We place laser welding stations in customers' sheet-metal workshops, run them ourselves under contract and pay for their repairs. We need a workstation made up of a six-axis robot arm with a laser welding head, a fixture table and a hand-held teach pendant.

1. Volume: 200 stations a year.
2. Payload: 6 kg at a tool flange to ISO 9409-1-40-4-M6.
3. Working area: weld with the beam straight down anywhere in the middle 500 × 500 mm of the table, on parts up to 200 mm high.
4. Table: parts up to 900 × 900 mm and 100 kg, working height 650 to 850 mm, uneven floors. Our clamps fit 28 mm holes at 100 mm pitch.
5. Motion: at least 150°/s on the first three axes and 200°/s on the others. The arm turns at least 150° each way on its base. Repeatability ±0.1 mm.
6. Laser source, chiller, gas and control cabinet stand beside the station. The fibre comes with its QBH plug fitted and must not bend tighter than 200 mm radius while it moves.
7. The operator must see the weld spot along the beam on a screen, and aim the shielding gas by hand.
8. Spatter must not reach the lenses. Whatever wears there is changed at the station without disturbing the focus. Dry air at 5 bar is available.
9. If the control fails, the first three axes must still be stopped. Whatever that damages must be replaceable on site.
10. Axis positions must survive a power cut and routine upkeep. After a drive is changed, our fitter must restore the zero on site.
11. The complete station weighs at most 600 kg and stays under 2.8 m in every pose.

The maker should have machining, sheet-metal, welding and painting in house, with suppliers for castings, forgings, mouldings, gears, heat treatment, plating and standard drives.

# The design

**Where the wrist has to be**

With a 150 mm focusing lens the focus lies about 249 mm beyond the flange, and the flange is 121 mm from the wrist centre. Over a 200 mm part on a 760 mm table, the wrist centre therefore works 1,330 mm above the floor.

The robot's first axis stands 588 mm behind the table's rear edge. The far corner of the welding area is then 1,374 mm away. Links of 560 mm and √(695² + 130²) = 707 mm, on a shoulder set 170 mm out, bring the wrist centre to 1,437 mm at shoulder height.

Standing the arm on the floor puts the shoulder at 412 mm. The beam then reaches only 170 + √(1,267² − 918²) + 120 = 1,163 mm. A 440 mm pedestal raises this to 1,463 mm. Mounting the arm on the table would also give height, but the table must stand on levelling feet and the arm needs anchors. They stay separate.

**Holding a long arm without a balancer**

The payload alone, taken on the beam line, loads J2 with 6 × 9.81 × 1.44 = 85 N m. With the arm's own mass I estimate 408 N m at full stretch, against 412 N m rated. J3 comes to about 150 of 167 N m. Both must be confirmed by weighing the first arm. A spring balancer would relieve J2 but adds a wearing joint, so I save mass beyond the shoulder. The thin margin stays open: if the weighed arm needs more than 412 N m, J2 must get the balancer or a larger reducer.

Lower arm, elbow housing, forearm cone, fork and wrist body are A356 castings; iron would weigh about 2.7 times as much for the same shape. At J2's peak of 1,029 N m the lower arm bends at 1,029,000 × 53 / 3.0 million mm⁴ = 18 MPa beside its upper cable window. Base and turret carry no such penalty and are grey iron.

J1 to J3 use cycloidal reducers of 105:1, chosen for low backlash and for bearings that carry the link. At 3,000 rpm they give 3,000 × 6 / 105 = 171°/s. The 5 N m motors of J1 and J2 supply 525 N m before losses, and J3's 2.4 N m motor 252 N m. J1 lifts nothing. Its inertia at full stretch is about 60 kg m², so 400 N m reaches 169°/s in 0.44 s.

A hard J2 stop puts about 1,500 N m on the robot's foot, or 1,500 / (2 × 0.28) = 2.7 kN on each of two M16 screws. Striking a buffer may load them more, which is still to be calculated.

**A wrist that carries the head off its axis**

A head in line with the flange would stack optics, fibre socket and plug ahead of the wrist. I set the beam 120 mm to one side instead, so that the plug lies back beside the wrist, and the head can turn right round when the wrist is straight.

The price is 6 × 9.81 × 0.12 = 7.1 N m on J6, which is rated at 11. Taking the payload on the beam line at the flange face, J4 and J5 see 6 × 9.81 × 0.170 = 10 N m, plus about 2 for the wrist. They are rated at 24 and 17 N m.

Strain wave reducers of 50:1 keep these joints small. Belts bring J4 to 54:1 and J5 to 62.5:1, which gives 333 and 288°/s at 3,000 rpm. J6 is driven directly and gives 360°/s at that speed.

J6's reducer takes its six output screws on a 51 mm circle. A flange that covers their heads comes to 62 mm across, where the standard has 50, and a tool bored to fit over it would not go on. So a 50 mm boss stands 6 mm out of the flange. The screw heads lie below its foot. Their ways in notch it at six places, but leave 72% of its round. The boss puts 6 mm on the wrist and about 1 N m on J2, both counted above.

**A fibre that cannot go through the wrist**

Motor leads can pass through J4's hollow shaft, in a guide tube of 20 mm bore. A fibre limited to 200 mm radius cannot turn inside a wrist this size, so it runs outside.

An 800 mm mast on the elbow carries a bent tube, the saddle. Its radius is 200 + 10 = 210 mm, because the fibre may lie innermost in the 20 mm bundle. The fitted plug will not pass the tube, so the saddle is slit 12 mm wide and the lines are laid in one by one. The eyelet on the elbow opens by a hinged gate for the same reason.

Two clips part the bundle into a 1,750 mm loop for J1 and a 1,900 mm loop for J2 and J3. The second holds 650 mm in reserve, which slides through the saddle as the wrist moves.

In an assumed 6 g stop, mast, saddle and bundle put about 67 N m on the mast's foot. Over the 25 × 3 mm tube's 1,022 mm³ that is 66 MPa, against 355 at yield. Fatigue at the weld into the socket governs, and has to be worked out before release.

**Keeping spatter off the glass**

A dichroic splitter in the head sends the view along the beam to a camera and on to a monitor at the elbow. Below the focusing lens sit a cover glass in a drawer held by one M3 screw, a cross-jet of air, and a stainless shield. Clean air fills the room between lens and glass. The drawer comes out sideways, so neither lens nor focus is touched. A ball-jointed hose holds the copper gas nozzle where the operator puts it.

**Stops that fail first**

J1's stop is a soft 20 mm steel pin in a urethane sleeve, met at about 169°. With the lug bearing 23 mm above its seat, it starts to bend fully at (20³ / 6) × 235 / 23 = 13.6 kN, and is then changed. J2 has two urethane buffers and J3 one. J4 to J6 have software limits only.

**Making 200 a year**

Sand casting suits 200 a year of each hollow link, and its cores form the cable rooms. It asks for 1.5° draft and 2 to 3 mm stock on machined faces. A welded link would need many short seams and would move before machining.

The pedestal is a simple shape and is welded: a 273 × 10 mm column, four ribs and two plates, with the top ground after welding. The table top is laser-cut from 20 mm plate and milled to 19. Most head pieces are milled, and shafts and pinions turned. Motors, reducers, bearings, belts and optics are bought.

**Leads and memory**

Slip rings would give J1 endless turning, which nobody asks for, and add wearing contacts. Two cable trunks loop round the column inside the base instead. Two lithium cells behind the connector plate keep the encoder counts, each behind its own diode, so either can be changed while the other holds. They snap into holders on a small board, whose diodes and wire socket aren't drawn.

**Building and repairing it**

The J1 reducer goes into the turret, and the base is screwed to it from below before both go on the pedestal. Lower arm, elbow, cone, fork, wrist and head follow outward. The neck screws are driven through the fork's throat before the wrist goes in. The fibre bundle is laid last.

The motors of J1 to J5 come out from outside or under a cover. J6's motor comes out only after the tool flange and its reducer, and a J1 reducer change means lifting the arm off. At zero, two reamed 3 mm holes line up across each joint for a two-pin gauge.

**Check against the brief**

1. 200 a year: not costed; the processes are chosen for it.
2. 6 kg: met on J4 to J6 by the sums above. J2 and J3 are to be tested, J2 with about 1% in hand. The flange has the standard's 50 mm outside, on a notched boss, and its 25 mm pilot, threads and pin hole.
3. Working area: met, 1,463 mm of beam reach against 1,374.
4. Table: met, 1,000 mm square at 760 mm, with 28 mm holes at 100 mm pitch. Its feet adjust 9 mm down and 25 mm up; how uneven the floors are must be asked. With 100 kg at mid-edge it sags about 0.4 mm.
5. Speeds met: at least 169°/s on J1 to J3 and 220°/s on the wrist. Turning met, 167° each way. Repeatability to be tested; I expect ±0.08 mm.
6. Fibre radius: by layout at least 200 mm in the poses that weld over the table, to be tested on the first station. Missed outside them: with the forearm steeply up, the arm folded under or the wrist near its limits, bends may tighten to about 115 mm. This miss is still open: the controller's zones must bar those poses while the fibre is fitted, and the buyer has yet to agree to that. Their limits are set on the first station, where the bends can be measured.
7. Gas: met, hose and nozzle are 310 mm long and the way to the focus is 270. View: provided, the camera's picture is to be tested.
8. Glass change: met. Spatter protection to be tested.
9. Stops: provided on all three axes, and changed on site: the pin is driven out, the buffers unscrew. Their strength isn't shown. At full speed J1's 60 × 2.95² / 2 = 261 J bends the pin by 261 / 13.6 = 19 mm, even with the motor off. Pin and buffers must be calculated for such energy, and enlarged if too weak, before they are tested.
10. Zero: the paired holes are provided, but the gauge isn't in the model yet, and its accuracy is to be worked out. Positions: to be tested with the cells fitted, which must be changed one at a time.
11. Mass: about 500 kg by estimate, to be weighed. Height: with the arm straight up, the gas nozzle, aimed at the focus, reaches 852 + 560 + 707 + 389 = 2,508 mm. The saddle reaches at most 2,457 mm. Both meet the limit; the loose bundle is to be checked.

The mast is the other weak spot. I estimate that it rings at about 20 Hz, so the camera lines and bundle will sway after hard stops. If that disturbs the weld, the mast needs a stouter tube.

design.py (build123d, millimetres) builds the pieces and their assembly, and ends with product, the parts list, where each made piece names the folder of its shop programs. Its other words: bodies: what moves as one, the first standing still; joins: how the copies of a body hold; joints: a tree, each at 0 in the pose drawn; couples: gears, screws, belts and cables; cables: drawn only; order: each copy with the way it comes from, and how far; show: about six seconds of the product at work; stands: false if it is held, hung or bolted down; mounted: what a wall, door or bench holds; yearly: how many are made in a year; spec: the ratings, loads, sizes and flows of such a product; drives: what moves each axis; tools: tool points with their payload. Part 1 of 5:

FILE: design.py
"""Six-axis laser welding station: arm, pedestal, laser head, fibre mast, monitor, pendant and fixture table."""

import math
from bisect import bisect
from functools import cache
from itertools import accumulate
from typing import NamedTuple

from build123d import *


# ================================================================ kinds of feature
# A feature looks one "way" out of the metal and lies at a "level" along that axis.
# Its places are given on the other two axes: (y, z), (x, z) or (x, y).

WAY = {"+X": (1, 0, 0), "-X": (-1, 0, 0), "+Y": (0, 1, 0), "-Y": (0, -1, 0), "+Z": (0, 0, 1), "-Z": (0, 0, -1)}
PITCH = {3: 0.5, 4: 0.7, 5: 0.8, 6: 1.0, 8: 1.25, 10: 1.5, 12: 1.75, 16: 2.0}
CLEAR = {3: 3.4, 4: 4.5, 5: 5.5, 6: 6.6, 8: 9, 10: 11, 12: 13.5, 16: 17.5}
HEAD = {3: 5.5, 4: 7, 5: 8.5, 6: 10, 8: 13, 10: 16, 12: 18, 16: 24}
FIT = 0.04  # off every pilot, spigot and journal that slides in
PRESS = 0.02  # off a seat, or on a shank, that is pressed
BOND = 0.02  # off a shank that is set with retaining compound
SLIP = 0.01  # under a bearing's free ring
FLOAT = 0.5  # between a support bearing's free ring and its shoulder: the reducer alone locates the shaft
SQUEEZE = 0.4  # on the diameter of every rubber bush
KEY_PLAY = 0.06  # on a hub's keyway: DIN 6885, D10
RELIEF = 0.3  # under a spigot's end, so that only its flange seats
STOCK = 3  # on cast faces that are machined
DRAFT = 1.5
BLEND = 4  # where cast bodies run into each other
CENTRE = [(0, 0)]
UP = (Align.CENTER, Align.CENTER, Align.MIN)
DOWN = (Align.CENTER, Align.CENTER, Align.MAX)


class Holes(NamedTuple):
    """Like holes. kind: drill, spot (flat bottom), ream or tap (blind, depth is what fits), ream through or tap through."""
    way: str
    level: float
    at: list
    d: float
    depth: float
    kind: str = "drill"
    fine: float = 0

    @property
    def pitch(self):
        return self.fine or PITCH[self.d]

    @property
    def drilled(self):
        return self.depth + (3 * self.pitch if self.kind == "tap" else 0)

    def only(self, k):
        return self._replace(at=[self.at[k]])

    def frames(self, lift=0):
        return [on(self.way, self.level, p) * Pos(0, 0, lift) for p in self.at]

    def rooms(self):
        r, steps = self.d / 2, [(self.d / 2, -self.depth)]
        if self.kind == "tap":
            steps += [(r - self.pitch / 2, -self.depth), (r - self.pitch / 2, -self.drilled)]
        room = spun([(0, 0), (r, 0), *steps, (0, -self.drilled)])
        return [room.moved(f) for f in self.frames()]


class Seat(NamedTuple):
    """A round, flat-bottomed bore with a lead-in chamfer."""
    way: str
    level: float
    d: float
    depth: float
    lead: float = 0.5
    at: tuple = (0, 0)

    def rooms(self):
        r = self.d / 2
        mouth = [(r + self.lead, 0), (r, -self.lead)] if self.lead else [(r, 0)]
        return [spun([(0, 0), *mouth, (r, -self.depth), (0, -self.depth)]).moved(on(self.way, self.level, self.at))]


class Groove(NamedTuple):
    """A round face groove; as it comes, for an O-ring of 2 mm cord, squeezed a quarter."""
    way: str
    level: float
    bore: float
    at: tuple = (0, 0)
    width: float = 2.7
    depth: float = 1.5

    def rooms(self):
        return [spun(oblong(self.bore / 2, self.bore / 2 + self.width, -self.depth, 0)).moved(on(self.way, self.level, self.at))]


class Pocket(NamedTuple):
    """A flat-bottomed pocket or a faced pad: corners (u, v) or (u, v, radius)."""
    way: str
    level: float
    corners: list
    depth: float

    def rooms(self):
        return [Solid.extrude(outline(self.corners).moved(Location(across(self.way, self.level))), Vector(WAY[self.way]) * -self.depth)]


class Pin(NamedTuple):
    """A dowel, fast in one piece. It stands `out` of it, and slides into the next."""
    d: int
    length: int
    out: float

    @property
    def size(self):
        return f"ISO2338 {self.d}x{self.length}"

    def fast(self, way, level, at):
        return Holes(way, level, at, self.d, self.length - self.out + 1, "ream")

    def free(self, way, level, at):
        return Holes(way, level, at, self.d, self.out + 1, "ream")


def witness(way, level, at, depth=4):
    """One of two holes that line up across a joint at its zero, where a two-pin gauge masters it"""
    return Holes(way, level, [at], 3, depth, "ream")


def motor_ring(way, level, motor, at=(0, 0)):
    """The recess at the mouth of a motor's pilot, for an O-ring of 2 mm cord round its spigot"""
    return Seat(way, level, motor.pilot + 5.4, 1.5, 0, at)


def sign(way):
    return -1 if way[0] == "-" else 1


def polar(r, angle, centre=(0, 0)):
    return centre[0] + r * math.cos(math.radians(angle)), centre[1] + r * math.sin(math.radians(angle))


def circle_of(count, d, first=0, centre=(0, 0)):
    return [polar(d / 2, first + 360 * k / count, centre) for k in range(count)]


def grid(us, vs):
    return [(u, v) for u in us for v in vs]


def oblong(u0, u1, v0, v1, r=0):
    return [(u0, v0, r), (u1, v0, r), (u1, v1, r), (u0, v1, r)]


def centred(width, height, r=0, at=(0, 0)):
    return oblong(at[0] - width / 2, at[0] + width / 2, at[1] - height / 2, at[1] + height / 2, r)


def slot(centre, width, travel):
    return centred(width + 2 * travel, width, width / 2, centre)


def pear(big, lobe, sill):
    """The elbow housing from behind: a round on the J4 axis, a lobe for its motor, and a flat sill below."""
    slant = math.degrees(math.acos((big - lobe) / J4_BELT))
    sides = [(-90, sill), (0, J4_BELT + lobe), (slant, big), (125, big), (200, big)]
    corners = []
    for (a, p), (b, q), r in zip(sides, sides[1:] + sides[:1], (min(lobe, sill), lobe, big, big, 14)):
        (ca, sa), (cb, sb) = polar(1, a), polar(1, b)
        corners.append(((p * sb - q * sa) / (ca * sb - sa * cb), ELBOW_RISE + (q * ca - p * cb) / (ca * sb - sa * cb), r))
    return corners


def fork_side(inset):
    """The fork from the side, or an outline that much inside it."""
    r, back = FORK_R - inset, FORK_BACK + inset
    return [(back - 1, 0), (back + 1, -r, 24 - inset), (FOREARM + r, -r, r), (FOREARM + r, r, r), (back + 1, r, 24 - inset)]


def across(axis, level=0):
    """The sketch plane square to an axis."""
    return {"X": Plane.YZ.offset(level), "Y": Plane.XZ.offset(-level), "Z": Plane.XY.offset(level)}[axis[-1]]


def on(way, level=0, at=(0, 0)):
    """A frame on a face, with z out of it."""
    return Location(Plane(across(way, level).from_local_coords(tuple(at)), x_dir=WAY["+Y" if "X" in way else "+X"], z_dir=WAY[way]))


# ================================================================ axes
AXIS_AT = (62, 1088)  # J1, from the table's centre
PEDESTAL_H, PEDESTAL_YAW = 440, -92
SHOULDER = (170, 412)  # J2: out from J1, and above the mounting face
LOWER_ARM, ELBOW_RISE, FOREARM, WRIST = 560, 130, 695, 121
POSE = {"J1": -6.5, "J2": -53, "J3": 55, "J4": 0, "J5": 88, "J6": 0}
TRAVEL = {"J1": (-167, 167), "J2": (-90, 155), "J3": (-90, 80), "J4": (-190, 190), "J5": (-105, 130), "J6": (-360, 360)}

# Each link has x forward or along it, y to the arm's left.
BASE = Pos(*AXIS_AT, PEDESTAL_H) * Rot(0, 0, PEDESTAL_YAW)
L1 = BASE * Rot(0, 0, POSE["J1"])
L2 = L1 * Pos(SHOULDER[0], 0, SHOULDER[1]) * Rot(0, POSE["J2"] - 90, 0)
L3 = L2 * Pos(LOWER_ARM, 0, 0) * Rot(0, POSE["J3"] + 90, 0)
L4 = L3 * Pos(0, 0, ELBOW_RISE) * Rot(POSE["J4"], 0, 0)
L5 = L4 * Pos(FOREARM, 0, 0) * Rot(0, POSE["J5"], 0)
L6 = L5 * Pos(WRIST, 0, 0) * Rot(POSE["J6"], 0, 0)
TOOL = L6 * Rot(0, -90, 0)  # on the flange's face, z against the beam
WORLD = Location()


# ================================================================ bought drives
class Motor(NamedTuple):
    """An AC servo motor. Its flange is z = 0, the shaft points to -z, the plugs to +y."""
    frame: float
    corner: float  # across the clipped corners
    pilot: float
    bolts: float
    screw: int
    flange: float
    stator: float  # where stator, brake and encoder end
    brake: float
    length: float
    cap: float
    shaft: float
    reach: float
    key: tuple  # width, and its top from the axis
    plug: tuple  # place along z, width, height
    grams: int
    tapped: bool = False
    draw: tuple = ()  # the tap in the shaft's end: size and depth
    mate: float = 0  # how far the leads' round plugs stand out of their sockets

    @property
    def holes(self):
        return Holes("+Z", self.flange, circle_of(4, self.bolts, 45), self.screw if self.tapped else CLEAR[self.screw], self.flange)

    @property
    def draw_tap(self):
        return Holes("-Z", -self.reach, CENTRE, *self.draw)

    @property
    def signal_at(self):
        return 0, self.cap / 2 + self.plug[2], (self.brake + self.length) / 2


class Cycloid(NamedTuple):
    """A cycloidal reducer. The case's seat is z = 0, the motor lies toward +z."""
    flange: float
    thick: float
    bolts: float
    screw: int
    pilot: float
    back: float
    nose: float
    carrier: float
    face: float  # the output face lies this far below the seat
    out_bolts: float
    out_screw: int
    module: float
    hollow: float
    grams: int
    pin: Pin
    pin_at: tuple

    @property
    def case_at(self):
        return circle_of(16, self.bolts, 11.25)

    @property
    def out_at(self):
        return [polar(self.out_bolts / 2, side + a) for side in (90, 270) for a in (-32, 0, 32)]

    @property
    def cranks(self):
        return circle_of(2, self.module * (PINION_TEETH + CRANK_TEETH))


class Wave(NamedTuple):
    """A strain wave reducer. The flange's input side is z = 0, the output lies toward -z."""
    flange: float
    thick: float
    bolts: float
    count: int
    screw: int
    back: tuple  # diameter, length
    nose: tuple
    out: tuple
    out_bolts: float
    out_count: int
    out_screw: int
    race: float
    hub: float
    grams: int
    pin: Pin
    pin_at: tuple
    balls: tuple = ()  # where a belt drives it, the input has ball bearings: bore, outside, width

    @property
    def balls_at(self):
        """Where the bearing that locates the input starts, under the case's back."""
        return self.back[1] - 1 - self.balls[2]

    @property
    def face(self):
        return self.thick + self.nose[1] + 0.5 + self.out[1]

    @property
    def case_at(self):
        return circle_of(self.count, self.bolts, 180 / self.count)

    @property
    def out_at(self):
        return circle_of(self.out_count, self.out_bolts, 180 / self.out_count)


PIN_10, PIN_8, PIN_5, PIN_4 = Pin(10, 20, 10), Pin(8, 16, 8), Pin(5, 12, 6), Pin(4, 10, 4)
M110 = Motor(110, 146, 95, 130, 8, 12, 140, 195, 240, 92, 22, 50, (6, 13.5), (115, 30, 26), 7800, draw=(6, 17))
M130 = Motor(130, 165, 110, 145, 8, 14, 125, 165, 225, 88, 22, 50, (6, 13.5), (108, 30, 26), 9600, draw=(6, 17), mate=38)
M80 = Motor(80, 104, 70, 90, 5, 8, 69, 104, 124, 72, 19, 35, (6, 12), (48, 16, 10), 3100)
# The three small motors have flying leads with keyed plugs; their `plug` is the leads' outlet.
M60_LONG = Motor(60, 78, 50, 70, 4, 7, 77, 102, 122, 50, 14, 30, (5, 9), (35, 14, 9), 1700, True)
M60 = Motor(60, 78, 50, 70, 4, 7, 52, 77, 97, 50, 11, 25, (4, 7), (35, 14, 9), 1200, True)
M40 = Motor(40, 52, 30, 46, 3, 5, 50, 82, 101, 36, 8, 25, (3, 5.2), (58.5, 10, 5), 560, True, (3, 8))
PINION_TEETH, CRANK_TEETH, RING_PINS = 20, 52, 40  # 1 + 40 x 52 / 20 = 105
BACKLASH = 0.08
RV40 = Cycloid(190, 24, 175, 8, 160, 21, 18, 140, 55, 104, 12, 1.0, 38, 9300, PIN_10, (10, 36))
RV20 = Cycloid(145, 20, 135, 6, 124, 20, 15, 108, 45, 78, 10, 0.7, 24, 4700, PIN_8, (8, 27))
WAVE_RATIO = 50
SW4 = Wave(142, 8, 132, 12, 5, (110, 14), (122, 7.5), (118, 10), 104, 8, 6, 96, 62, 3100, PIN_5, (52, 0), (65, 85, 10))  # with a 6813
SW5 = Wave(76, 6, 69, 8, 3, (58, 3), (62, 5.5), (50, 8), 36, 8, 4, 52, 11, 650, PIN_4, (20, 0), (12, 24, 6))  # with two 6901
SW6 = Wave(79, 8, 71, 8, 4, (56, 2), (63, 4.5), (60, 7), 51, 6, 4, 48, 18, 680, PIN_4, polar(25.5, 60))
SW5_INNER = 2 - SW5.face  # where the second bearing of J5's input starts, in the output's hub
BEARING_J4, BEARING_J5 = (30, 42, 7), (50, 65, 7)  # 6806 and 6810
BUFFER_D, BUFFER_L, BUFFER_SCREW = 32, 26, 12  # the screw clamps the buffer's steel sleeve on its seat
PLUG_D, PLUG_PITCH = 10, 1.0
CONDUIT_D, BUNDLE_D = 22, 20
BAND, BAND_W, BAND_TAB, BAND_REACH = 2.5, 15, 2, 21  # rubber-lined clips DIN 3016: lined band, its width, its tab, and from screw to cable

# ================================================================ table
TABLE, TABLE_T, TABLE_H, TABLE_EDGE = 1000, 19, 760, 1
TABLE_PLATE = 20  # levelled plate, from which the working face is milled flat
TABLE_PITCH, TABLE_HOLE = 100, 28  # the 28 mm fixture system
LEG_AT = grid((-400, 400), (-400, 400))
LEG_D, LEG_WALL, LEG_PLATE_D, LEG_PLATE_T, LEG_SPIGOT, LEG_CLEAR = 70, 4, 95, 12, 8, 55
LEG_L = TABLE_H - TABLE_T - LEG_CLEAR - 2 * LEG_PLATE_T
FOOT_D, FOOT_H, FOOT_STUD = 95, 22, 100
TABLE_ROWS = [TABLE_PITCH * (k + 0.5) - TABLE / 2 for k in range(TABLE // TABLE_PITCH)]
TABLE_GRID = Holes("+Z", 0, grid(TABLE_ROWS, TABLE_ROWS), TABLE_HOLE, TABLE_T)
TABLE_SINKS = Holes("+Z", 0, LEG_AT, 20, 12.5, "spot")
TABLE_BOLTS = Holes("+Z", -TABLE_SINKS.depth, LEG_AT, CLEAR[12], TABLE_T - TABLE_SINKS.depth)

# ================================================================ pedestal
FLOOR_OUTLINE, FLOOR_T = centred(570, 570, 4), 25
TOP_D, TOP_T = 560, 29.5  # ground from 30 plate, once it is welded on
COLUMN_D, COLUMN_WALL = 273, 10
COLUMN_L = PEDESTAL_H - FLOOR_T - TOP_T
RIB_W, RIB_T, RIB_SNIPE = 130, 15, 15  # sniped to clear the column's seams
RIB = [(RIB_SNIPE, 0), (RIB_W, 0), (RIB_W, COLUMN_L), (RIB_SNIPE, COLUMN_L), (0, COLUMN_L - RIB_SNIPE), (0, RIB_SNIPE)]
ANCHORS = Holes("+Z", FLOOR_T, grid((-220, 220), (-220, 220)), 18, FLOOR_T)
VENT = Holes("+Z", FLOOR_T, CENTRE, 60, FLOOR_T)
FLOOR_CLIP = Holes("+Z", FLOOR_T, [(-230, -170)], 6, 14, "tap")  # anchors the process bundle
FLOOR_EARTH = Holes("+Z", FLOOR_T, [(165, -155)], 8, 14, "tap")  # for the shop's earth strap
FOOT_AT, FOOT_DOWELS_AT = grid((-140, 140), (-140, 140)), [(0, -152), (0, 152)]
TOP_TAPS = Holes("+Z", 0, FOOT_AT, 16, TOP_T, "tap through")
FOOT_LOCATOR = Pin(10, 24, 11)
TOP_DOWELS = FOOT_LOCATOR.fast("+Z", 0, FOOT_DOWELS_AT)
NAME_PLATE, NAME_PLATE_AT, LABEL_T = centred(55, 100, 3), (138, 178), 1

# ================================================================ base
FOOT_PLATE, FOOT_T, FOOT_R = 336, 22, 28
DRUM_R, DRUM_H, DRUM_WALL = 147, 220, 8
POST_R, POST_WALL, POST_CEILING = 82, 10, 156  # the column that carries J1
BOX_BACK, BOX_HALF, BOX_H = -230, 98, 180
BOX_ROOM = oblong(-80, 80, 16, 163, 14)
J1_SEAT = 235
J1_FACE = J1_SEAT - RV40.face
RECESS = 3  # each carrier stands in a recess this deep
BASE_SOLE = Pocket("-Z", -10, oblong(-280, 200, -200, 200), 10)
BASE_RIM = Seat("+Z", DRUM_H + 6, 310, 6, 0)
BASE_POST = Seat("+Z", J1_FACE + RECESS + 6, 176, 6, 0)
BASE_PILOT = Seat("+Z", J1_FACE + RECESS, RV40.carrier, RECESS)
BASE_RING = Groove("+Z", J1_FACE, RV40.carrier - 10)
BASE_OUT_SPOTS = Holes("-Z", POST_CEILING - 6, RV40.out_at, 22, 8, "spot")
BASE_OUT = Holes("-Z", POST_CEILING + 2, RV40.out_at, CLEAR[12], J1_FACE - POST_CEILING - 2)
BASE_DRAIN = Holes("-Z", POST_CEILING, CENTRE, PLUG_D, J1_FACE - POST_CEILING, "tap through", PLUG_PITCH)
BASE_PIN = RV40.pin.fast("+Z", J1_FACE, [RV40.pin_at])
DRAIN_AT, DRAIN_TUBE = (0, 25), 8  # a tube leads J1's drain out to the connector plate
BASE_DRAIN_WAY = Holes("-X", -POST_R - 5, [DRAIN_AT], 12, POST_WALL + 8)
BASE_FOOT_SPOTS = Holes("+Z", FOOT_T + 2, FOOT_AT, 30, 4, "spot")
BASE_FOOT = Holes("+Z", FOOT_T - 2, FOOT_AT, CLEAR[16], FOOT_T - 2)
BASE_DOWELS = FOOT_LOCATOR.free("-Z", 0, FOOT_DOWELS_AT)
# J1's stop is a soft steel pin in a urethane sleeve. In a runaway it bends, at 14 to 21 kN, and is then changed
J1_STOP_AT, STOP_D, STOP_SEAT, STOP_SLEEVE, STOP_HEAD = [(-168, 0)], 20, 30, 34, (26, 5)
STOP_BOSS = (22, 144)  # under the connector box's roof: radius, and its underside
STOP_SHANK = STOP_D + 0.04  # ground to s6
STOP_PIN = [(STOP_D / 2 - 0.5, -STOP_SEAT), (STOP_SHANK / 2, 2 - STOP_SEAT), (STOP_SHANK / 2, STOP_SLEEVE), (STOP_HEAD[0] / 2, STOP_SLEEVE),
            (STOP_HEAD[0] / 2, STOP_SLEEVE + STOP_HEAD[1] - 1), (STOP_HEAD[0] / 2 - 1, STOP_SLEEVE + STOP_HEAD[1])]
BASE_STOP_SPOT = Holes("+Z", BOX_H + 2, J1_STOP_AT, 36, 4, "spot")
BASE_STOP = Holes("+Z", BOX_H - 2, J1_STOP_AT, STOP_D, BOX_H - 2 - STOP_BOSS[1], "ream through")
BASE_ZERO = witness("-Y", 3.5 - DRUM_R, (0, DRUM_H - 10))
BASE_BACK = Pocket("-X", BOX_BACK - 10, oblong(-120, 120, -20, 200), 10)
BASE_BACK_TAPS = Holes("-X", BOX_BACK, grid((-87, 87), (24, 88, 152)), 5, 10, "tap")
RATING_PLATE, RATING_PLATE_AT = centred(62, 84, 5), (-172, 118)

# connector plate and battery board, in the base's y and z
PANEL, PANEL_T = oblong(-93, 93, 5, 172, 12), 5
PANEL_X, HAN_INSERT, PORT_L, PORT_HEAD = BOX_BACK - PANEL_T, 22, 20, 4
HAN_AT, HAN_CUT, HAN_SCREWS = [(54, 92), (4, 92)], (36, 86), (32, 103)  # heavy-duty bulkhead housing, size 16B
PENDANT_SOCKET_AT, PENDANT_SOCKET_D = (-52, 34), 24
EARTH_AT = (29, 26)
BOARD, BOARD_T, BOARD_AT, STANDOFF_L = (50, 100), 1.6, (-52, 106), 10
CELL, CELL_RISE, CELLS_AT, CELL_PEGS = (14.5, 50.5), 9, [(-11, -12), (11, -12)], [(6, 23.25), (-6, -23.25)]  # size AA; its axis above the board
BOARD_PEGS = Holes("+Z", BOARD_T, [(x + u, y + v) for x, y in CELLS_AT for u, v in CELL_PEGS], 2.6, BOARD_T)  # of the cell holders
BOARD_HOLES = Holes("+Z", BOARD_T, grid((-20.5, 20.5), (-45.5, 45.5)), 3.2, BOARD_T)
PANEL_WINDOWS = [Pocket("+Z", PANEL_T, centred(*HAN_CUT, 3, p), PANEL_T) for p in HAN_AT]
PANEL_BOLTS = Holes("+Z", PANEL_T, BASE_BACK_TAPS.at, CLEAR[5], PANEL_T)
PANEL_HAN = Holes("-Z", 0, [(y + u * HAN_SCREWS[0], z + v * HAN_SCREWS[1]) for y, z in HAN_AT for u, v in grid((-0.5, 0.5), (-0.5, 0.5))], 4, PANEL_T, "tap through")
PANEL_STANDOFFS = Holes("+Z", PANEL_T, [(BOARD_AT[0] + u, BOARD_AT[1] + v) for u, v in BOARD_HOLES.at], 4.2, PANEL_T)
PANEL_EARTH = Holes("+Z", PANEL_T, [EARTH_AT], 5, PANEL_T, "tap through")
PANEL_SOCKET = Holes("-Z", 0, [PENDANT_SOCKET_AT], PENDANT_SOCKET_D, PANEL_T, "tap through", 1.0)
PANEL_DRAIN = Holes("-Z", 0, [DRAIN_AT], 14, PANEL_T, "tap through", 1.0)

# ================================================================ turret
DISC_R, DISC_Z, DISC_TOP = 146, DRUM_H + 3, 244
BARREL_R, BARREL_WALL, BARREL_END = 103, 8, 72
J2_SEAT = -70
MOTOR_GAP = 55  # from a 40E reducer's seat to its motor's flange
J1_MOTOR, J2_MOTOR = J1_SEAT + MOTOR_GAP, J2_SEAT + MOTOR_GAP
J1_BOSS_R, J1_PAD_R = 100, 73
HOLDING_WEB = (18, J1_MOTOR - 8)  # cast across the J1 motor's bore for the first set-up: the radius of its hole, and its underside
WEB = [(60, 238), (156, 238), (164, 300, 30), (205, 345), (170, 412), (70, 400), (80, 300, 30), (80, 285, 10)]
WEB_SIDES = (-66, 64)
WEB_POCKET = (104, oblong(-43, 46, 256, 298, 10))
TAB, TAB_SIDES = oblong(100, 182, DISC_Z + 2, DISC_TOP + 2, 4), (-55, 82)
LUG, LUG_HALF = oblong(151, 180, 190, 236, 6), 16
HOOD_PAD, HOOD_PAD_HALF, HOOD_Z = oblong(-148, -70, DISC_Z + 3, 265, 5), 62, 262
# J2's rear and forward buffer meet the lower arm this far along and across it. The forward one stops it short of the pedestal
FLANKS = [(95, 100), (101, 94)]
J2_STOPS_AT = [polar(math.hypot(along, out), 90 - end - math.copysign(math.degrees(math.atan2(out, along)), end), SHOULDER) for (along, out), end in zip(FLANKS, TRAVEL["J2"])]
CLIP_AT, CLIP_Z = (72, -102), 249
EYE_Z = SHOULDER[1] + BARREL_R + 5
TURRET_SOLE = Seat("-Z", DISC_Z - 8, 2 * DISC_R + 4, 8, 0)
TURRET_RECESS = Seat("-Z", DISC_Z, RV40.flange + 4, J1_SEAT - DISC_Z, 0)
TURRET_J1_PILOT = Seat("-Z", J1_SEAT, RV40.pilot, RV40.back + 3, 1)
TURRET_J1_BORE = Seat("-Z", J1_SEAT + RV40.back + 3, M110.pilot, MOTOR_GAP - RV40.back - 3, 0)
TURRET_J1_PAD = Seat("+Z", J1_MOTOR + 8, 2 * J1_PAD_R + 6, 8, 0)
TURRET_J1_CASE = Holes("-Z", J1_SEAT, RV40.case_at, 8, 18, "tap")
TURRET_J1_RING = motor_ring("+Z", J1_MOTOR, M110)
TURRET_J1_MOTOR = Holes("+Z", J1_MOTOR, M110.holes.at, 8, 17, "tap")
TURRET_J2_FACE = Seat("-Y", J2_SEAT - 8, 2 * BARREL_R + 4, 8, 0, SHOULDER)
TURRET_J2_PILOT = Seat("-Y", J2_SEAT, RV40.pilot, RV40.back + 3, 1, SHOULDER)
TURRET_J2_BORE = Seat("-Y", J2_SEAT + RV40.back + 3, M130.pilot, MOTOR_GAP - RV40.back - 3, 0, SHOULDER)
TURRET_J2_PAD = Seat("+Y", J2_MOTOR + 6, 170, 6, 0, SHOULDER)
TURRET_J2_RING = motor_ring("+Y", J2_MOTOR, M130, SHOULDER)
TURRET_J2_CASE = Holes("-Y", J2_SEAT, circle_of(16, RV40.bolts, 11.25, SHOULDER), 8, 18, "tap")
TURRET_J2_MOTOR = Holes("+Y", J2_MOTOR, circle_of(4, M130.bolts, 45, SHOULDER), 8, 18, "tap")
TURRET_STOP_SPOTS = Holes("-Y", J2_SEAT - 4, J2_STOPS_AT, 36, 4, "spot")
TURRET_STOPS = Holes("-Y", J2_SEAT, J2_STOPS_AT, BUFFER_SCREW, 17, "tap")
TURRET_HOOD = Pocket("+Z", HOOD_Z + 24, oblong(-165, -79, -75, 75, 11), 24)
TURRET_HOOD_TAPS = Holes("+Z", HOOD_Z, grid((-128, -96), (-53, 53)), 5, 10, "tap")
TURRET_TRUNKS = Holes("+Z", HOOD_Z, [(-114, -15), (-114, 15)], 24, HOOD_Z - DISC_Z)
TRUNKS = (20, 16)  # across the power and the signal trunk
TURRET_EARTH = Holes("+Z", HOOD_Z, [(-91, 35)], 5, 9, "tap")
TURRET_CLIP_SPOT = Holes("+Z", CLIP_Z + 8, [CLIP_AT], 48, 8, "spot")
TURRET_CLIP = Holes("+Z", CLIP_Z, [(CLIP_AT[0], CLIP_AT[1] + y) for y in (-9, 9)], 5, 10, "tap")
TURRET_EYE_SPOT = Holes("+Z", EYE_Z + 4, [(SHOULDER[0], 0)], 40, 4, "spot")
TURRET_EYE = Holes("+Z", EYE_Z, [(SHOULDER[0], 0)], 10, 17, "tap through")
TURRET_FILL_SPOT = Holes("+Y", J1_BOSS_R, [(0, 272)], 14, 20, "spot")
TURRET_J1_FILL = Holes("+Y", J1_BOSS_R - 20, TURRET_FILL_SPOT.at, PLUG_D, 34, "tap through", PLUG_PITCH)
TURRET_J2_FILL = Holes("+Z", SHOULDER[1] + BARREL_R, [(SHOULDER[0], -31)], PLUG_D, 50, "tap through", PLUG_PITCH)
OUTRIGGER_X, OUTRIGGER_Z = -50, DISC_TOP - 1
TURRET_OUTRIGGER_PAD = Pocket("+Z", OUTRIGGER_Z + 8, oblong(OUTRIGGER_X - 20, OUTRIGGER_X + 20, -160, -104, 11), 8)
TURRET_OUTRIGGER = Holes("+Z", OUTRIGGER_Z, [(OUTRIGGER_X + x, -116) for x in (-10, 10)], 6, 12, "tap")
TURRET_ZEROS = [witness("-Y", -DISC_R, (0, DISC_Z + 8)), witness("+X", SHOULDER[0] + BARREL_R - 1.5, (J2_SEAT + 10, SHOULDER[1]))]

# junction hood (x from, x to, half width, height) and conduit bracket: bent sheet
HOOD, HOOD_T, HOOD_FOOT = (-144, -80, 45, 52), 1.5, 15
HOOD_X, HOOD_PORT = (HOOD[0] + HOOD[1]) / 2, 29
HOOD_CONDUIT = Holes("-Y", -HOOD[2], [(HOOD_X, HOOD_PORT)], 29, HOOD_T)
HOOD_J2_LEADS = Holes("+Y", HOOD[2], [(HOOD_X - 11, HOOD_PORT), (HOOD_X + 11, HOOD_PORT)], 14, HOOD_T)
HOOD_J1_LEADS = Holes("+Z", HOOD[3], [(HOOD_X, -11), (HOOD_X, 11)], 14, HOOD_T)
HOOD_EARTH = Holes("-X", HOOD[0], [(30, 9)], CLEAR[5], HOOD_T)
HOOD_BOLTS = Holes("+Z", HOOD_T, TURRET_HOOD_TAPS.at, CLEAR[5], HOOD_T)
CLIP_T, CLIP_X, CLIP_FOOT = 3, 97, (60, -120, -84)
CLIP_EAR = [(-84, 6), (-84, 20, 6), (-132, 46, 18), (-176, 46, 21), (-176, -2, 21), (-128, -2, 4), (-124, 6)]
CLIP_HOLE = Holes("+X", CLIP_X, [(-153, 22)], 29, CLIP_T)
CLIP_BOLTS = Holes("+Z", CLIP_T, TURRET_CLIP.at, CLEAR[5], CLIP_T)
OUTRIGGER_SIDES, OUTRIGGER_TOE, OUTRIGGER_T, OUTRIGGER_CORNER = (OUTRIGGER_X - 18, OUTRIGGER_X + 18), -106, 6, 10  # holds the process bundle out past the lower arm
OUTRIGGER_Y, OUTRIGGER_H, OUTRIGGER_BEND, BUNDLE_RISE = -226, 64, 9, 70  # its end is folded up, and the clip there leads the bundle upward at so many degrees
OUTRIGGER_BOLTS = Holes("+Z", OUTRIGGER_T, TURRET_OUTRIGGER.at, CLEAR[6], OUTRIGGER_T)
OUTRIGGER_CLIP = Holes("-Y", OUTRIGGER_Y, [(OUTRIGGER_X, OUTRIGGER_H - 16)], 6, OUTRIGGER_T, "tap through")


class Pinion(NamedTuple):
    """z = 0 is the motor's flange; steps are (diameter, where it ends)."""
    motor: Motor
    module: float
    start: float
    steps: list
    end: float
    keyway: float
    holes: list

    @property
    def run_out(self):
        """A cross hole at the blind keyway's end, into which the tool and its chips run out"""
        hub = self.steps[0][0] / 2
        return Holes("+X", hub, [(0, -self.start - self.keyway - 2)], self.motor.key[0] + 2, hub - self.motor.shaft / 2 + 2)


# ================================================================ lower arm
ARM_MID, ARM_WALL = -116, 7
J2_FACE = J2_SEAT - RV40.face
J3_SEAT, J3_MOTOR = -23, 68
J3_FACE = J3_SEAT - RV20.face
ELBOW_AT = (LOWER_ARM, 0)
SHOULDER_BOSS = (104, -170, J2_SEAT - 3)  # radius, outer face, inner face
ELBOW_BOSS = (80, -146, J3_FACE + RECESS)
SHOULDER_WEB, ELBOW_WEB = 16, 14
SUMP = (20, 5)  # radius and depth of the grease pocket behind each pinion
SHOULDER_ROOM, ELBOW_ROOM = 74, 58  # radii of the screw rooms behind the caps
#        along, half width, outer face, inner face
BEAM = [(10, 97, -163, -77), (60, 88, -165, -77), (110, 76, -168, -77), (170, 64, -170, -77), (250, 56, -168, -77),
        (330, 53, -162, -76), (400, 53, -155, -75), (470, 59, -146, -73), (520, 68, -141, -72), (550, 73, -139, -72)]
BEAM_FULL = 4.5
WINDOWS_AT, WINDOW = (185, 400), (96, 42)  # the conduit's way in and out
MARK = (126, 10)  # the nub under the shoulder: reach and radius
J3_STOP_AT = [(LOWER_ARM - 104, 0)]
ARM_SHOULDER_IN = Seat("+Y", SHOULDER_BOSS[2] + 7, 2 * SHOULDER_BOSS[0] + 4, 7, 0)
ARM_SKIRT = Seat("+Y", SHOULDER_BOSS[2], RV40.flange + 3, 31, 1)
ARM_WEB_CAST = ARM_MID + 1  # the reducer's pocket is cast down to the parting
ARM_J2_LAND = Seat("+Y", ARM_WEB_CAST + 2, RV40.pilot + 6, ARM_WEB_CAST + 2 - J2_FACE - RECESS, 0)
ARM_J2_SUMP = Seat("+Y", J2_FACE, 2 * SUMP[0], SUMP[1], 0)
ARM_J2_PILOT = Seat("+Y", J2_FACE + RECESS, RV40.carrier, RECESS)
ARM_J2_RING = Groove("+Y", J2_FACE, RV40.carrier - 10)
# The output screws bear on a steel ring, which spreads their preload on the aluminium
SHOULDER_RING, ELBOW_RING = (128, 80, 6), (100, 56, 5)  # outside, bore and thickness
ARM_J2_SEAT = Groove("-Y", J2_FACE - SHOULDER_WEB - 4, SHOULDER_RING[1] - 1, (0, 0), (SHOULDER_RING[0] - SHOULDER_RING[1]) / 2 + 1, 4)
ARM_J2_PIN = RV40.pin.fast("+Y", J2_FACE, [(RV40.pin_at[0], -RV40.pin_at[1])])
ARM_J2_OUT = Holes("-Y", J2_FACE - SHOULDER_WEB, RV40.out_at, CLEAR[12], SHOULDER_WEB)
ARM_J2_DRAIN = Holes("-Y", J2_FACE - SHOULDER_WEB - 2, CENTRE, PLUG_D, SHOULDER_WEB + 2, "tap through", PLUG_PITCH)
ARM_SHOULDER_OUT = Seat("-Y", SHOULDER_BOSS[1] - 6, 184, 6, 0)
ARM_SHOULDER_CAP = Holes("-Y", SHOULDER_BOSS[1], circle_of(4, 164, 45), 4, 9, "tap through")
ARM_ELBOW_IN = Seat("+Y", ELBOW_BOSS[2] + 6, 2 * ELBOW_BOSS[0] + 4, 6, 0, ELBOW_AT)
ARM_J3_PILOT = Seat("+Y", ELBOW_BOSS[2], RV20.carrier, RECESS, 0.5, ELBOW_AT)
ARM_J3_RING = Groove("+Y", J3_FACE, RV20.carrier - 10, ELBOW_AT)
J3_OUT_AT = [(LOWER_ARM + u, v) for u, v in RV20.out_at]
ARM_J3_SEAT = Groove("-Y", J3_FACE - ELBOW_WEB - 4, ELBOW_RING[1] - 1, ELBOW_AT, (ELBOW_RING[0] - ELBOW_RING[1]) / 2 + 1, 4)
ARM_J3_PIN = RV20.pin.fast("+Y", J3_FACE, [(LOWER_ARM + RV20.pin_at[0], -RV20.pin_at[1])])
ARM_J3_OUT = Holes("-Y", J3_FACE - ELBOW_WEB, J3_OUT_AT, CLEAR[10], ELBOW_WEB)
ARM_J3_DRAIN = Holes("-Y", J3_FACE - ELBOW_WEB - 2, [ELBOW_AT], PLUG_D, ELBOW_WEB + 2, "tap through", PLUG_PITCH)
ARM_ELBOW_OUT = Seat("-Y", ELBOW_BOSS[1] - 6, 148, 6, 0, ELBOW_AT)
ARM_ELBOW_CAP = Holes("-Y", ELBOW_BOSS[1], circle_of(4, 130, 45, ELBOW_AT), 4, 9, "tap through")
ARM_STOP_SPOT = Holes("+Y", -66, J3_STOP_AT, 38, 4, "spot")
ARM_STOP = Holes("+Y", -70, J3_STOP_AT, BUFFER_SCREW, 27, "tap")
# Bosses on the outer face: a clip of the conduit before and after its windows, and the earth stud
BOSS_D = 20
ARM_CLIPS = [Holes("-Y", level, [at], 6, 15, "tap through") for level, at in ((-176, (120, BAND_REACH)), (-154, (470, BAND_REACH)))]
ARM_EARTH = Holes("-Y", -176, [(120, -BAND_REACH)], 5, 15, "tap through")
ARM_BOSS_SPOTS = [Holes("-Y", holes.level - 4, holes.at, BOSS_D + 4, 4, "spot") for holes in (*ARM_CLIPS, ARM_EARTH)]
ARM_ZEROS = [witness("-Z", 1 - SHOULDER_BOSS[0], (0, SHOULDER_BOSS[2] - 10)), witness("+Z", ELBOW_BOSS[0] - 1, (LOWER_ARM, ELBOW_BOSS[2] - 8))]
CAP_T, SHOULDER_CAP, ELBOW_CAP = 2, (178, 164), (142, 130)  # diameter and screw circle
PINION_40_END, PINION_20_END = MOTOR_GAP + RV40.face - 2, J3_MOTOR - J3_FACE - 2
PINION_SINK = Holes("-Z", -PINION_40_END, CENTRE, 10.5, 7, "spot")
PINION_BOLT = Holes("-Z", 7 - PINION_40_END, CENTRE, CLEAR[6], PINION_40_END - 7 - M130.reach)
PINION_SET = Holes("+X", 18, [(0, -18)], 5, 9, "tap through")
PINION_40 = Pinion(M130, RV40.module, 8, [(34, 56), (17, 94)], PINION_40_END, 30, [PINION_SINK, PINION_BOLT])
PINION_20 = Pinion(M80, RV20.module, 6, [(36, 42), (20, 66), (12, 120)], PINION_20_END, 22, [PINION_SET])

# ================================================================ elbow housing
J4_AT = (0, ELBOW_RISE)
J3_BARREL_R, J3_MOUTH = 81, J3_FACE + RECESS + 2
J4_BARREL_R, J4_SEAT, ELBOW_BACK, ELBOW_WALL = 77, 150, -15, 7
J4_BELT, LOBE_R = 55, 48  # the J4 motor lies this far left of its axis, in a lobe
J4_MOTOR_AT = (J4_BELT, ELBOW_RISE)
BACK_SILL = 84  # bulkhead and cover end above the J3 barrel
NECK, NECK_SIDES = [(-14, 20), (70, 3, 40), (112, 3, 14), (142, 70, 40), (142, ELBOW_RISE), (-14, ELBOW_RISE)], (-58, 34)
#         y, rear, front, bottom, top, corner
COWL = [(-26, -12, 62, -50, 140, 30), (0, -13, 88, -72, 150, 40), (38, -12.5, 86, -66, 145, 34), (100, -11, 70, 50, 128, 16)]
J3_LUG = [(-60, 21), (-116, 21, 5), (-116, 36, 5), (-45, 62)]
MAST_AT, MAST_Z, MAST_BOLTS = (38, -20), 214, 50
BOX, BOX_Y, BOX_T = oblong(-12, 32, 66, 112, 5), 105, 26  # junction box on the left flank
ELBOW_MOUTH = Seat("-Y", J3_MOUTH - 6, 2 * J3_BARREL_R + 4, 6, 0)
ELBOW_RECESS = Seat("-Y", J3_MOUTH, RV20.flange + 3, J3_SEAT - J3_MOUTH, 1)
ELBOW_J3_PILOT = Seat("-Y", J3_SEAT, RV20.pilot, RV20.back + 2)
ELBOW_J3_CASE = Holes("-Y", J3_SEAT, RV20.case_at, 6, 17, "tap")
ELBOW_J3_PAD = Pocket("+Y", BOX_Y, oblong(-45, 45, -45, 45, 11), BOX_Y - J3_MOTOR)
ELBOW_J3_BORE = Seat("+Y", J3_MOTOR, M80.pilot, 10, 0)
ELBOW_J3_RING = motor_ring("+Y", J3_MOTOR, M80)
ELBOW_J3_MOTOR = Holes("+Y", J3_MOTOR, M80.holes.at, 5, 10, "tap")
ELBOW_J3_FILL = Holes("-Z", -J3_BARREL_R - 1, [(9, 8)], PLUG_D, 22, "tap through", PLUG_PITCH)
ELBOW_BOX_PAD = Pocket("+Y", BOX_Y + 5, oblong(-30, 50, 50, 130, 11), 5)
ELBOW_BOX = Holes("+Y", BOX_Y, [(26, 73), (26, 105)], 4, 16, "tap through")
ELBOW_FRONT = Seat("+X", J4_SEAT + 7, 2 * J4_BARREL_R + 6, 7, 0, J4_AT)
ELBOW_J4_PILOT = Seat("+X", J4_SEAT, SW4.back[0], 24, 1, J4_AT)
ELBOW_J4_CASE = Holes("+X", J4_SEAT, circle_of(SW4.count, SW4.bolts, 15, J4_AT), 5, 14, "tap")
ELBOW_REAR = Pocket("-X", ELBOW_BACK - 8, oblong(-100, 125, BACK_SILL - 2, 230, 11), 8)
ELBOW_BULKHEAD = Holes("-X", ELBOW_BACK, [*(polar(70.5, a, J4_AT) for a in (60, 125, 190)), (-25, 88.8), (48, 88.8)], 4, 8, "tap")
ELBOW_PINS = PIN_4.fast("-X", ELBOW_BACK, [polar(70.5, 102, J4_AT), (5, 88.6)])
ELBOW_TOP = Pocket("+Z", MAST_Z + 5, oblong(-20, 95, -75, 35, 11), 5)
ELBOW_MAST = Holes("+Z", MAST_Z, circle_of(4, MAST_BOLTS, 45, MAST_AT), 6, 12, "tap")
ELBOW_CLIP = Holes("+Z", ELBOW_RISE + J4_BARREL_R + 4, [(135, 0)], 6, 12, "tap")
ELBOW_CLIP_SPOT = Holes("+Z", ELBOW_CLIP.level + 4, ELBOW_CLIP.at, BOSS_D + 4, 4, "spot")
ELBOW_SPARES = Holes("+X", 82, [(60, 46), (76, 46)], 5, 14, "tap")  # in the cowl, for the user's fittings
ELBOW_ZEROS = [witness("-X", 1.5 - J3_BARREL_R, (J3_MOUTH + 8, 0), 3), witness("-Y", -J4_BARREL_R, (J4_SEAT - 7, ELBOW_RISE))]

# J4 drive, in the elbow's y and z with its own z along x
BULKHEAD_T, COVER_T, COVER_H, COVER_SKIN, COVER_ROUND = 10, 4, 30, 6, 6
BACK_OUTLINE = pear(J4_BARREL_R, LOBE_R, ELBOW_RISE - BACK_SILL)
BACK_OPENING, COVER_ROOM = pear(64, 42, 37), pear(60, 38, 33)
TAKE_UP = 2  # each way, for the belts
ELBOW_J4_RELIEF = Pocket("-X", ELBOW_BACK, centred(M60.frame + 3, M60.frame + 3, 11, (J4_BELT + TAKE_UP, ELBOW_RISE)), M60.flange + 1)  # frees the motor's flange from the cast wall
BULKHEAD_BEARING = Seat("+Z", 0, BEARING_J4[1] + SLIP, BEARING_J4[2] + FLOAT, 0.5, J4_AT)
BULKHEAD_BORE = Seat("+Z", -BULKHEAD_BEARING.depth, 39, BULKHEAD_T - BULKHEAD_BEARING.depth, 0, J4_AT)
BULKHEAD_PINS = PIN_4.free("+Z", 0, ELBOW_PINS.at)
BULKHEAD_PILOT = Pocket("-Z", -BULKHEAD_T, slot(J4_MOTOR_AT, M60.pilot + 0.4, TAKE_UP), BULKHEAD_T)
J4_SCREWS_AT, SINK = circle_of(4, M60.bolts, 45, J4_MOTOR_AT), 4.5
BULKHEAD_SLOT_SINKS = [Pocket("-Z", -BULKHEAD_T, slot(p, 7.5, TAKE_UP), SINK) for p in J4_SCREWS_AT]
BULKHEAD_SLOTS = [Pocket("-Z", SINK - BULKHEAD_T, slot(p, CLEAR[4], TAKE_UP), BULKHEAD_T - SINK) for p in J4_SCREWS_AT]
BULKHEAD_SINKS = Holes("-Z", -BULKHEAD_T, ELBOW_BULKHEAD.at, 7.5, SINK, "spot")
BULKHEAD_BOLTS = Holes("-Z", SINK - BULKHEAD_T, ELBOW_BULKHEAD.at, CLEAR[4], BULKHEAD_T - SINK)
COVER_AT = [polar(70.5, 78, J4_AT), polar(70.5, 155, J4_AT), (-45, 88.6), (30, 88.6)]
BULKHEAD_TAPS = Holes("-Z", -BULKHEAD_T, COVER_AT, 4, BULKHEAD_T, "tap through")
J4_LEAD_AT = (32, 169)
BULKHEAD_LEAD = Holes("-Z", -BULKHEAD_T, [J4_LEAD_AT], 16, BULKHEAD_T)
COVER_BOLTS = Holes("-Z", -COVER_T, COVER_AT, CLEAR[4], COVER_T)
COVER_WRIST_LEADS = Holes("-Z", -COVER_H, [J4_AT], 25, COVER_SKIN, "ream through")
COVER_J4_LEAD = Holes("-Z", -COVER_H, [J4_LEAD_AT], 16, COVER_SKIN)
EYELET_AT, EYELET_T, EYELET_OUT, EYELET_BORE = (-22, 158), 5, 21, 24  # the process bundle slides through it
EYELET_GATE = 130  # so many degrees of its ring swing open, to lay in the bundle with its fibre plug on
COVER_EYELET = Holes("-Z", -COVER_H, [(EYELET_AT[0] + y, EYELET_AT[1]) for y in (-22, 22)], 4, COVER_SKIN, "tap through")
GUIDE_D, GUIDE_WALL, GUIDE_L, GUIDE_X, GUIDE_EDGE = 22, 1, 224, 170, 0.3
GUIDE_SEAL = (28, GUIDE_D, 4)  # in the input shaft's front end: it keeps the reducer's grease from the belt
SHAFT_D, SHAFT_BORE, SHAFT_FLANGE_T, SHAFT_SPIGOT = 33, 25, 5, 34
J4_JOURNAL, J5_JOURNAL = (BEARING_J4[0] + PRESS / 2) / 2, (BEARING_J5[0] - SLIP) / 2
SHAFT_AT = J4_SEAT - SW4.back[1]
SHAFT_SHOULDER = SHAFT_AT - ELBOW_BACK
SHAFT_L = SHAFT_SHOULDER + M60_LONG.reach
SHAFT_OUTSIDE = [(SHAFT_SPIGOT / 2 - 0.5, -2), ((SHAFT_SPIGOT - FIT) / 2, -1.5), ((SHAFT_SPIGOT - FIT) / 2, 0), (SW4.hub / 2, 0), (SW4.hub / 2, SHAFT_FLANGE_T), (SHAFT_D / 2, SHAFT_FLANGE_T),
                 (SHAFT_D / 2, SHAFT_SHOULDER), (J4_JOURNAL, SHAFT_SHOULDER), (J4_JOURNAL, SHAFT_SHOULDER + 9), ((BEARING_J4[0] - FIT) / 2, SHAFT_SHOULDER + 10),
                 ((BEARING_J4[0] - FIT) / 2, SHAFT_L - 0.5), (BEARING_J4[0] / 2 - 0.5, SHAFT_L)]
SHAFT_SEAL = Seat("-Z", -2, GUIDE_SEAL[0] - PRESS, GUIDE_SEAL[2])
SHAFT_BOLTS = Holes("+Z", SHAFT_FLANGE_T, circle_of(4, 52, 45), CLEAR[4], SHAFT_FLANGE_T)  # their heads pass outside the rear bearing

SHAFT_FLAT = Pocket("+X", BEARING_J4[0] / 2, oblong(-15, 15, SHAFT_L - 8, SHAFT_L + 10), 0.8)
BUSH_L, BUSH_R, BUSH_BORE = 11, (COVER_WRIST_LEADS.d + 0.08) / 2, 19.5
BUSH_OUTSIDE = [(BUSH_R - 0.5, BUSH_L), (BUSH_R, BUSH_L - 1), (BUSH_R, 0), (14.5, 0), (14.5, -1.5)]
BUSH_INSIDE = [(GUIDE_D / 2 + 0.1, -1.5), (GUIDE_D / 2 + 0.1, COVER_SKIN), (BUSH_BORE / 2, COVER_SKIN), (BUSH_BORE / 2, BUSH_L - 3), (BUSH_BORE / 2 + 1.2, BUSH_L)]
POWER_LEAD, SIGNAL_LEAD = 7, 5  # of each wrist motor
WRIST_LEADS = [(POWER_LEAD, 0, 4.2), (SIGNAL_LEAD, 6, 0), (POWER_LEAD, 0, -4.2), (SIGNAL_LEAD, -6, 0)]  # to J5 and J6: diameter, and place beside and above the J4 axis
BELT_PITCH, BELT_W, BELT_T = 5, 9, 1.7  # HTD 5M
GROOVE_DEPTH, GROOVE_ROOT, GROOVE_FLARE, GROOVE_TIP = 2.2, 1.65, 6, 0.5  # of an HTD 5M pulley
TRACK, PULLEY_RIM, PULLEY_HUB = 11.5, 1, 6.5
J5_BELT = 156


class Pulley(NamedTuple):
    """From z = 0: a flange, the toothed track, and then perhaps a hub. A set screw bears on its shaft's key or flat."""
    teeth: int
    bore: float
    rim: float
    hub: float
    set_at: float
    motor: Motor = None

    @property
    def r(self):
        return self.teeth * BELT_PITCH / (2 * math.pi) - 0.57

    @property
    def length(self):
        return self.rim + TRACK + PULLEY_HUB * (self.hub > 0)

    @property
    def outside(self):
        hub = [(self.hub / 2, self.length), (self.hub / 2, self.rim + TRACK)] if self.hub else []
        return [*hub, (self.r, self.rim + TRACK), (self.r, self.rim), (self.r + 2.5, self.rim), (self.r + 2.5, 0)]

    @property
    def set_screw(self):
        out = self.r + 2.5 if self.set_at < self.rim else self.hub / 2 or self.r
        return Holes("+X", out, [(0, self.set_at)], 4, out - self.bore / 2 + 0.3, "tap through")

    @property
    def toothed(self):
        """The track's outline: round roots, flared flanks and rounded tips."""
        floor, flare = self.r - GROOVE_DEPTH, math.tan(math.radians(GROOVE_FLARE))
        low = GROOVE_ROOT * math.tan(math.radians(45 - GROOVE_FLARE / 2))
        high = low + GROOVE_DEPTH * flare
        rim = math.sqrt(self.r ** 2 - high ** 2)
        groove = [(rim, -high, GROOVE_TIP), (floor, -low, GROOVE_ROOT - 0.02), (floor, low, GROOVE_ROOT - 0.02), (rim, high, GROOVE_TIP)]
        return [(*polar(across_it, 90 + a, polar(out, a)), r) for a in self.angles for out, across_it, r in groove]

    @property
    def angles(self):
        return [360 * k / self.teeth for k in range(self.teeth)]


# J4's set screws stand beside the belt. J5's narrow cover leaves no room for hubs: its set screws lie below a groove's root.
J4_DRIVING = Pulley(25, M60_LONG.shaft, PULLEY_RIM, 28, 16, M60_LONG)
J4_DRIVEN = Pulley(27, BEARING_J4[0], PULLEY_RIM + PULLEY_HUB, 0, 3.75)
J5_DRIVING, J5_DRIVEN = (Pulley(teeth, M60.shaft, PULLEY_RIM, 0, 7, M60) for teeth in (20, 25))

# ================================================================ forearm
J4_FACE = J4_SEAT + SW4.face
CONE_BACK, NECK_X, NECK_R, NECK_WEB, NECK_SPIGOT = J4_SEAT + 2, 338, 36, 14, 38
CONE_OUTSIDE = [(77, CONE_BACK), (77, 180, 14), (57, 200, 45), (44, 248, 200), (NECK_R, 310, 120), (NECK_R, NECK_X)]
CONE_INSIDE = [(73.5, CONE_BACK), (72.5, CONE_BACK + 1), (72.5, 165), (62.5, 165), (62.5, J4_FACE - RECESS), (SW4.out[0] / 2 + 0.5, J4_FACE - RECESS),
               (SW4.out[0] / 2, J4_FACE - RECESS + 0.5), (SW4.out[0] / 2, J4_FACE), (44, J4_FACE), (42, 215), (30, 300), (30, NECK_X - NECK_WEB),
               (15, NECK_X - NECK_WEB), (15, NECK_X + 3)]
CONE_SPIGOT = [((NECK_SPIGOT - FIT) / 2, NECK_X), ((NECK_SPIGOT - FIT) / 2, NECK_X + 2.5), (NECK_SPIGOT / 2 - 0.5, NECK_X + 3)]
CONE_BOLTS = Holes("+X", J4_FACE + 16, SW4.out_at, CLEAR[6], 16)
CONE_SINKS = Holes("+X", CONE_BOLTS.level + 52, circle_of(SW4.out_count, SW4.out_bolts + 2, 180 / SW4.out_count), 13, 52, "spot")  # set out to leave no feather edge
CONE_NECK = Holes("+X", NECK_X, circle_of(8, 48, 22.5), 5, NECK_WEB, "tap through")
CONE_J4_PIN, CONE_NECK_PIN = SW4.pin.fast("-X", J4_FACE, [SW4.pin_at]), PIN_5.fast("+X", NECK_X, [(0, 28)])
CONE_ZERO = witness("-Y", -CONE_OUTSIDE[0][0], (CONE_BACK + 18, 0))
#        along, half width, half height, fullness
BELL = [(NECK_X - 1, 36, 36, 2), (352, 38, 38, 2), (372, 45, 45, 2), (392, 50, 50, 2), (412, 50, 50, 2), (440, 49, 46, 2.4), (480, 51, 43, 3.2), (520, 51, 42, 3.6)]
FORK_R, FORK_BACK, FORK_HALF, FORK_GAP, FORK_THROAT, FORK_RIM = 47, 472, 56, 42, FOREARM - 100, 7.5
FORK_HUB = (43, 34.5)  # radius, and its face from the middle
HUB_R, HUB_HALF = 41, 32  # the wrist body between them
J5_AT, J5_MOTOR_AT = (FOREARM, 0), (FOREARM - J5_BELT, 0)
J5_SEAT, CHAMBER_FLOOR, J5_MOTOR, PLATE_T = 44, 47, 41, 6
J5_FACE = J5_SEAT + SW5.thick - SW5.face
FORK_SIDE, CHAMBER = fork_side(0), fork_side(FORK_RIM)
FORK_END = Seat("-X", NECK_X - 10, 84, 10, 0)
FORK_PILOT = Seat("-X", NECK_X, NECK_SPIGOT, NECK_WEB + 4)
FORK_HEADS = Seat("+X", NECK_X + NECK_WEB + 8, 61, 8, 0)  # the neck screws are driven from the wrist's end, through the throat
THROAT_D = 58
FORK_NECK = Holes("+X", NECK_X + NECK_WEB, CONE_NECK.at, CLEAR[5], NECK_WEB)
FORK_PIN = PIN_5.free("-X", NECK_X, CONE_NECK_PIN.at)
FORK_SIDES = [Pocket(way, sign(way) * (FORK_HALF + 7), oblong(FORK_BACK - 12, 760, -60, 60), 7) for way in ("+Y", "-Y")]
FORK_CHAMBERS = [Pocket(way, sign(way) * FORK_HALF, CHAMBER, FORK_HALF - CHAMBER_FLOOR) for way in ("+Y", "-Y")]
SIDE_SCREWS_AT = grid((510, 600, 690), (-43.3, 43.3)) + [(FORK_BACK + 2.8, 0), (FOREARM + 43.3, 0)]
FORK_COVER_TAPS = [Holes(way, sign(way) * FORK_HALF, SIDE_SCREWS_AT, 3, 6, "tap") for way in ("+Y", "-Y")]
FORK_BAY = Pocket("+Y", CHAMBER_FLOOR, oblong(483.5, 591.5, -37, 37, 11), CHAMBER_FLOOR - J5_MOTOR)
PLATE_SCREWS_AT = grid((493.5, 582), (-26, 26))
FORK_PLATE_TAPS = Holes("+Y", J5_MOTOR, PLATE_SCREWS_AT, 4, 11, "tap through")
FORK_J5_SEAT = Seat("+Y", CHAMBER_FLOOR, SW5.flange + 1, CHAMBER_FLOOR - J5_SEAT, 0, J5_AT)
FORK_J5_BORE = Seat("+Y", J5_SEAT, SW5.nose[0], 12, 0.5, J5_AT)
FORK_J5_CASE = Holes("+Y", J5_SEAT, circle_of(SW5.count, SW5.bolts, 22.5, J5_AT), 3, 11, "tap through")
AXLE_FLANGE, AXLE_T, AXLE_PILOT, AXLE_BORE, AXLE_CIRCLE = 76, 5, 56, 45, 66
FORK_AXLE_SEAT = Seat("-Y", -CHAMBER_FLOOR, AXLE_FLANGE + 1, CHAMBER_FLOOR - J5_SEAT, 0, J5_AT)
FORK_AXLE_BORE = Seat("-Y", -J5_SEAT, AXLE_PILOT, 12, 0.5, J5_AT)
FORK_AXLE_TAPS = Holes("-Y", -J5_SEAT, circle_of(4, AXLE_CIRCLE, 45, J5_AT), 4, 11, "tap through")
FORK_ZERO = witness("+Z", FORK_HUB[0], (FOREARM, -38))
PLUGS, PLUGS_H, PLUGS_EAR = oblong(578, 624, -22, 22, 3), 17, 4  # the wrist's connector, under the right cover
FORK_PLUGS = Holes("-Y", -CHAMBER_FLOOR, [(583, -28), (583, 28)], 3, 7, "tap")
AXLE_BOLTS = Holes("+Z", AXLE_T, circle_of(4, AXLE_CIRCLE, 45), CLEAR[4], AXLE_T)
AXLE_HUB = J5_SEAT - HUB_HALF
AXLE_L = AXLE_HUB + BEARING_J5[2] - FLOAT
AXLE_OUTSIDE = [(BEARING_J5[0] / 2 - 0.5, -AXLE_L), (J5_JOURNAL, 0.5 - AXLE_L), (J5_JOURNAL, FLOAT - AXLE_HUB), (27, FLOAT - AXLE_HUB), (27, 3 - AXLE_HUB), (AXLE_PILOT / 2 - 0.5, 3 - AXLE_HUB),
                ((AXLE_PILOT - FIT) / 2, 3.5 - AXLE_HUB), ((AXLE_PILOT - FIT) / 2, 0), (AXLE_FLANGE / 2, 0), (AXLE_FLANGE / 2, AXLE_T)]
CARTRIDGE_T, CARTRIDGE_L, CARTRIDGE_R, CARTRIDGE_BORE = 6, AXLE_T + AXLE_L - 0.5, (AXLE_BORE + 0.08) / 2, 42
CARTRIDGE_OUTSIDE = [(CARTRIDGE_R - 0.4, -CARTRIDGE_L), (CARTRIDGE_R, 1 - CARTRIDGE_L), (CARTRIDGE_R, 0), (26, 0), (26, CARTRIDGE_T)]
CARTRIDGE_INSIDE = [(CARTRIDGE_BORE / 2, -CARTRIDGE_L), (CARTRIDGE_BORE / 2, CARTRIDGE_T - 2), (CARTRIDGE_BORE / 2 + 2, CARTRIDGE_T)]
COIL_R, COIL_PITCH = 16.5, 10.4  # J6's two leads wind and unwind in it, by a third of a turn in three and a half or four
MOTOR_PLATE = oblong(486, 589, -35, 35, 10)
PLATE_PILOT = Seat("+Z", PLATE_T, M60.pilot, PLATE_T, 0, J5_MOTOR_AT)
PLATE_MOTOR = Holes("+Z", PLATE_T, circle_of(4, M60.bolts, 45, J5_MOTOR_AT), CLEAR[4], PLATE_T)
PLATE_SLOTS = [Pocket("+Z", PLATE_T, slot(p, CLEAR[4], TAKE_UP), PLATE_T) for p in PLATE_SCREWS_AT]
SIDE_CROWN, SIDE_ROOM = fork_side(7.5), fork_side(10.5)
SIDE_T, SIDE_H, SIDE_SKIN, SIDE_ROUND = 3, 14.5, 3, 5
SIDE_BOLTS = Holes("+Z", SIDE_T, SIDE_SCREWS_AT, CLEAR[3], SIDE_T)

# ================================================================ wrist
THROAT_R, WRIST_R, WRIST_END = 31.5, 40, 77
J6_SEAT, J6_MOTOR, J6_SPIGOT = 85, 75, 58
WRIST_ROOM = oblong(-22, 22, -22, 22, 9)
LEAD_WAY = oblong(-26.5, -10, -7, 7, 3)  # along the pocket, for the motor's leads
WRIST_SIDES = [Seat(way, sign(way) * (HUB_HALF + 6), 2 * HUB_R + 4, 6, 0) for way in ("+Y", "-Y")]
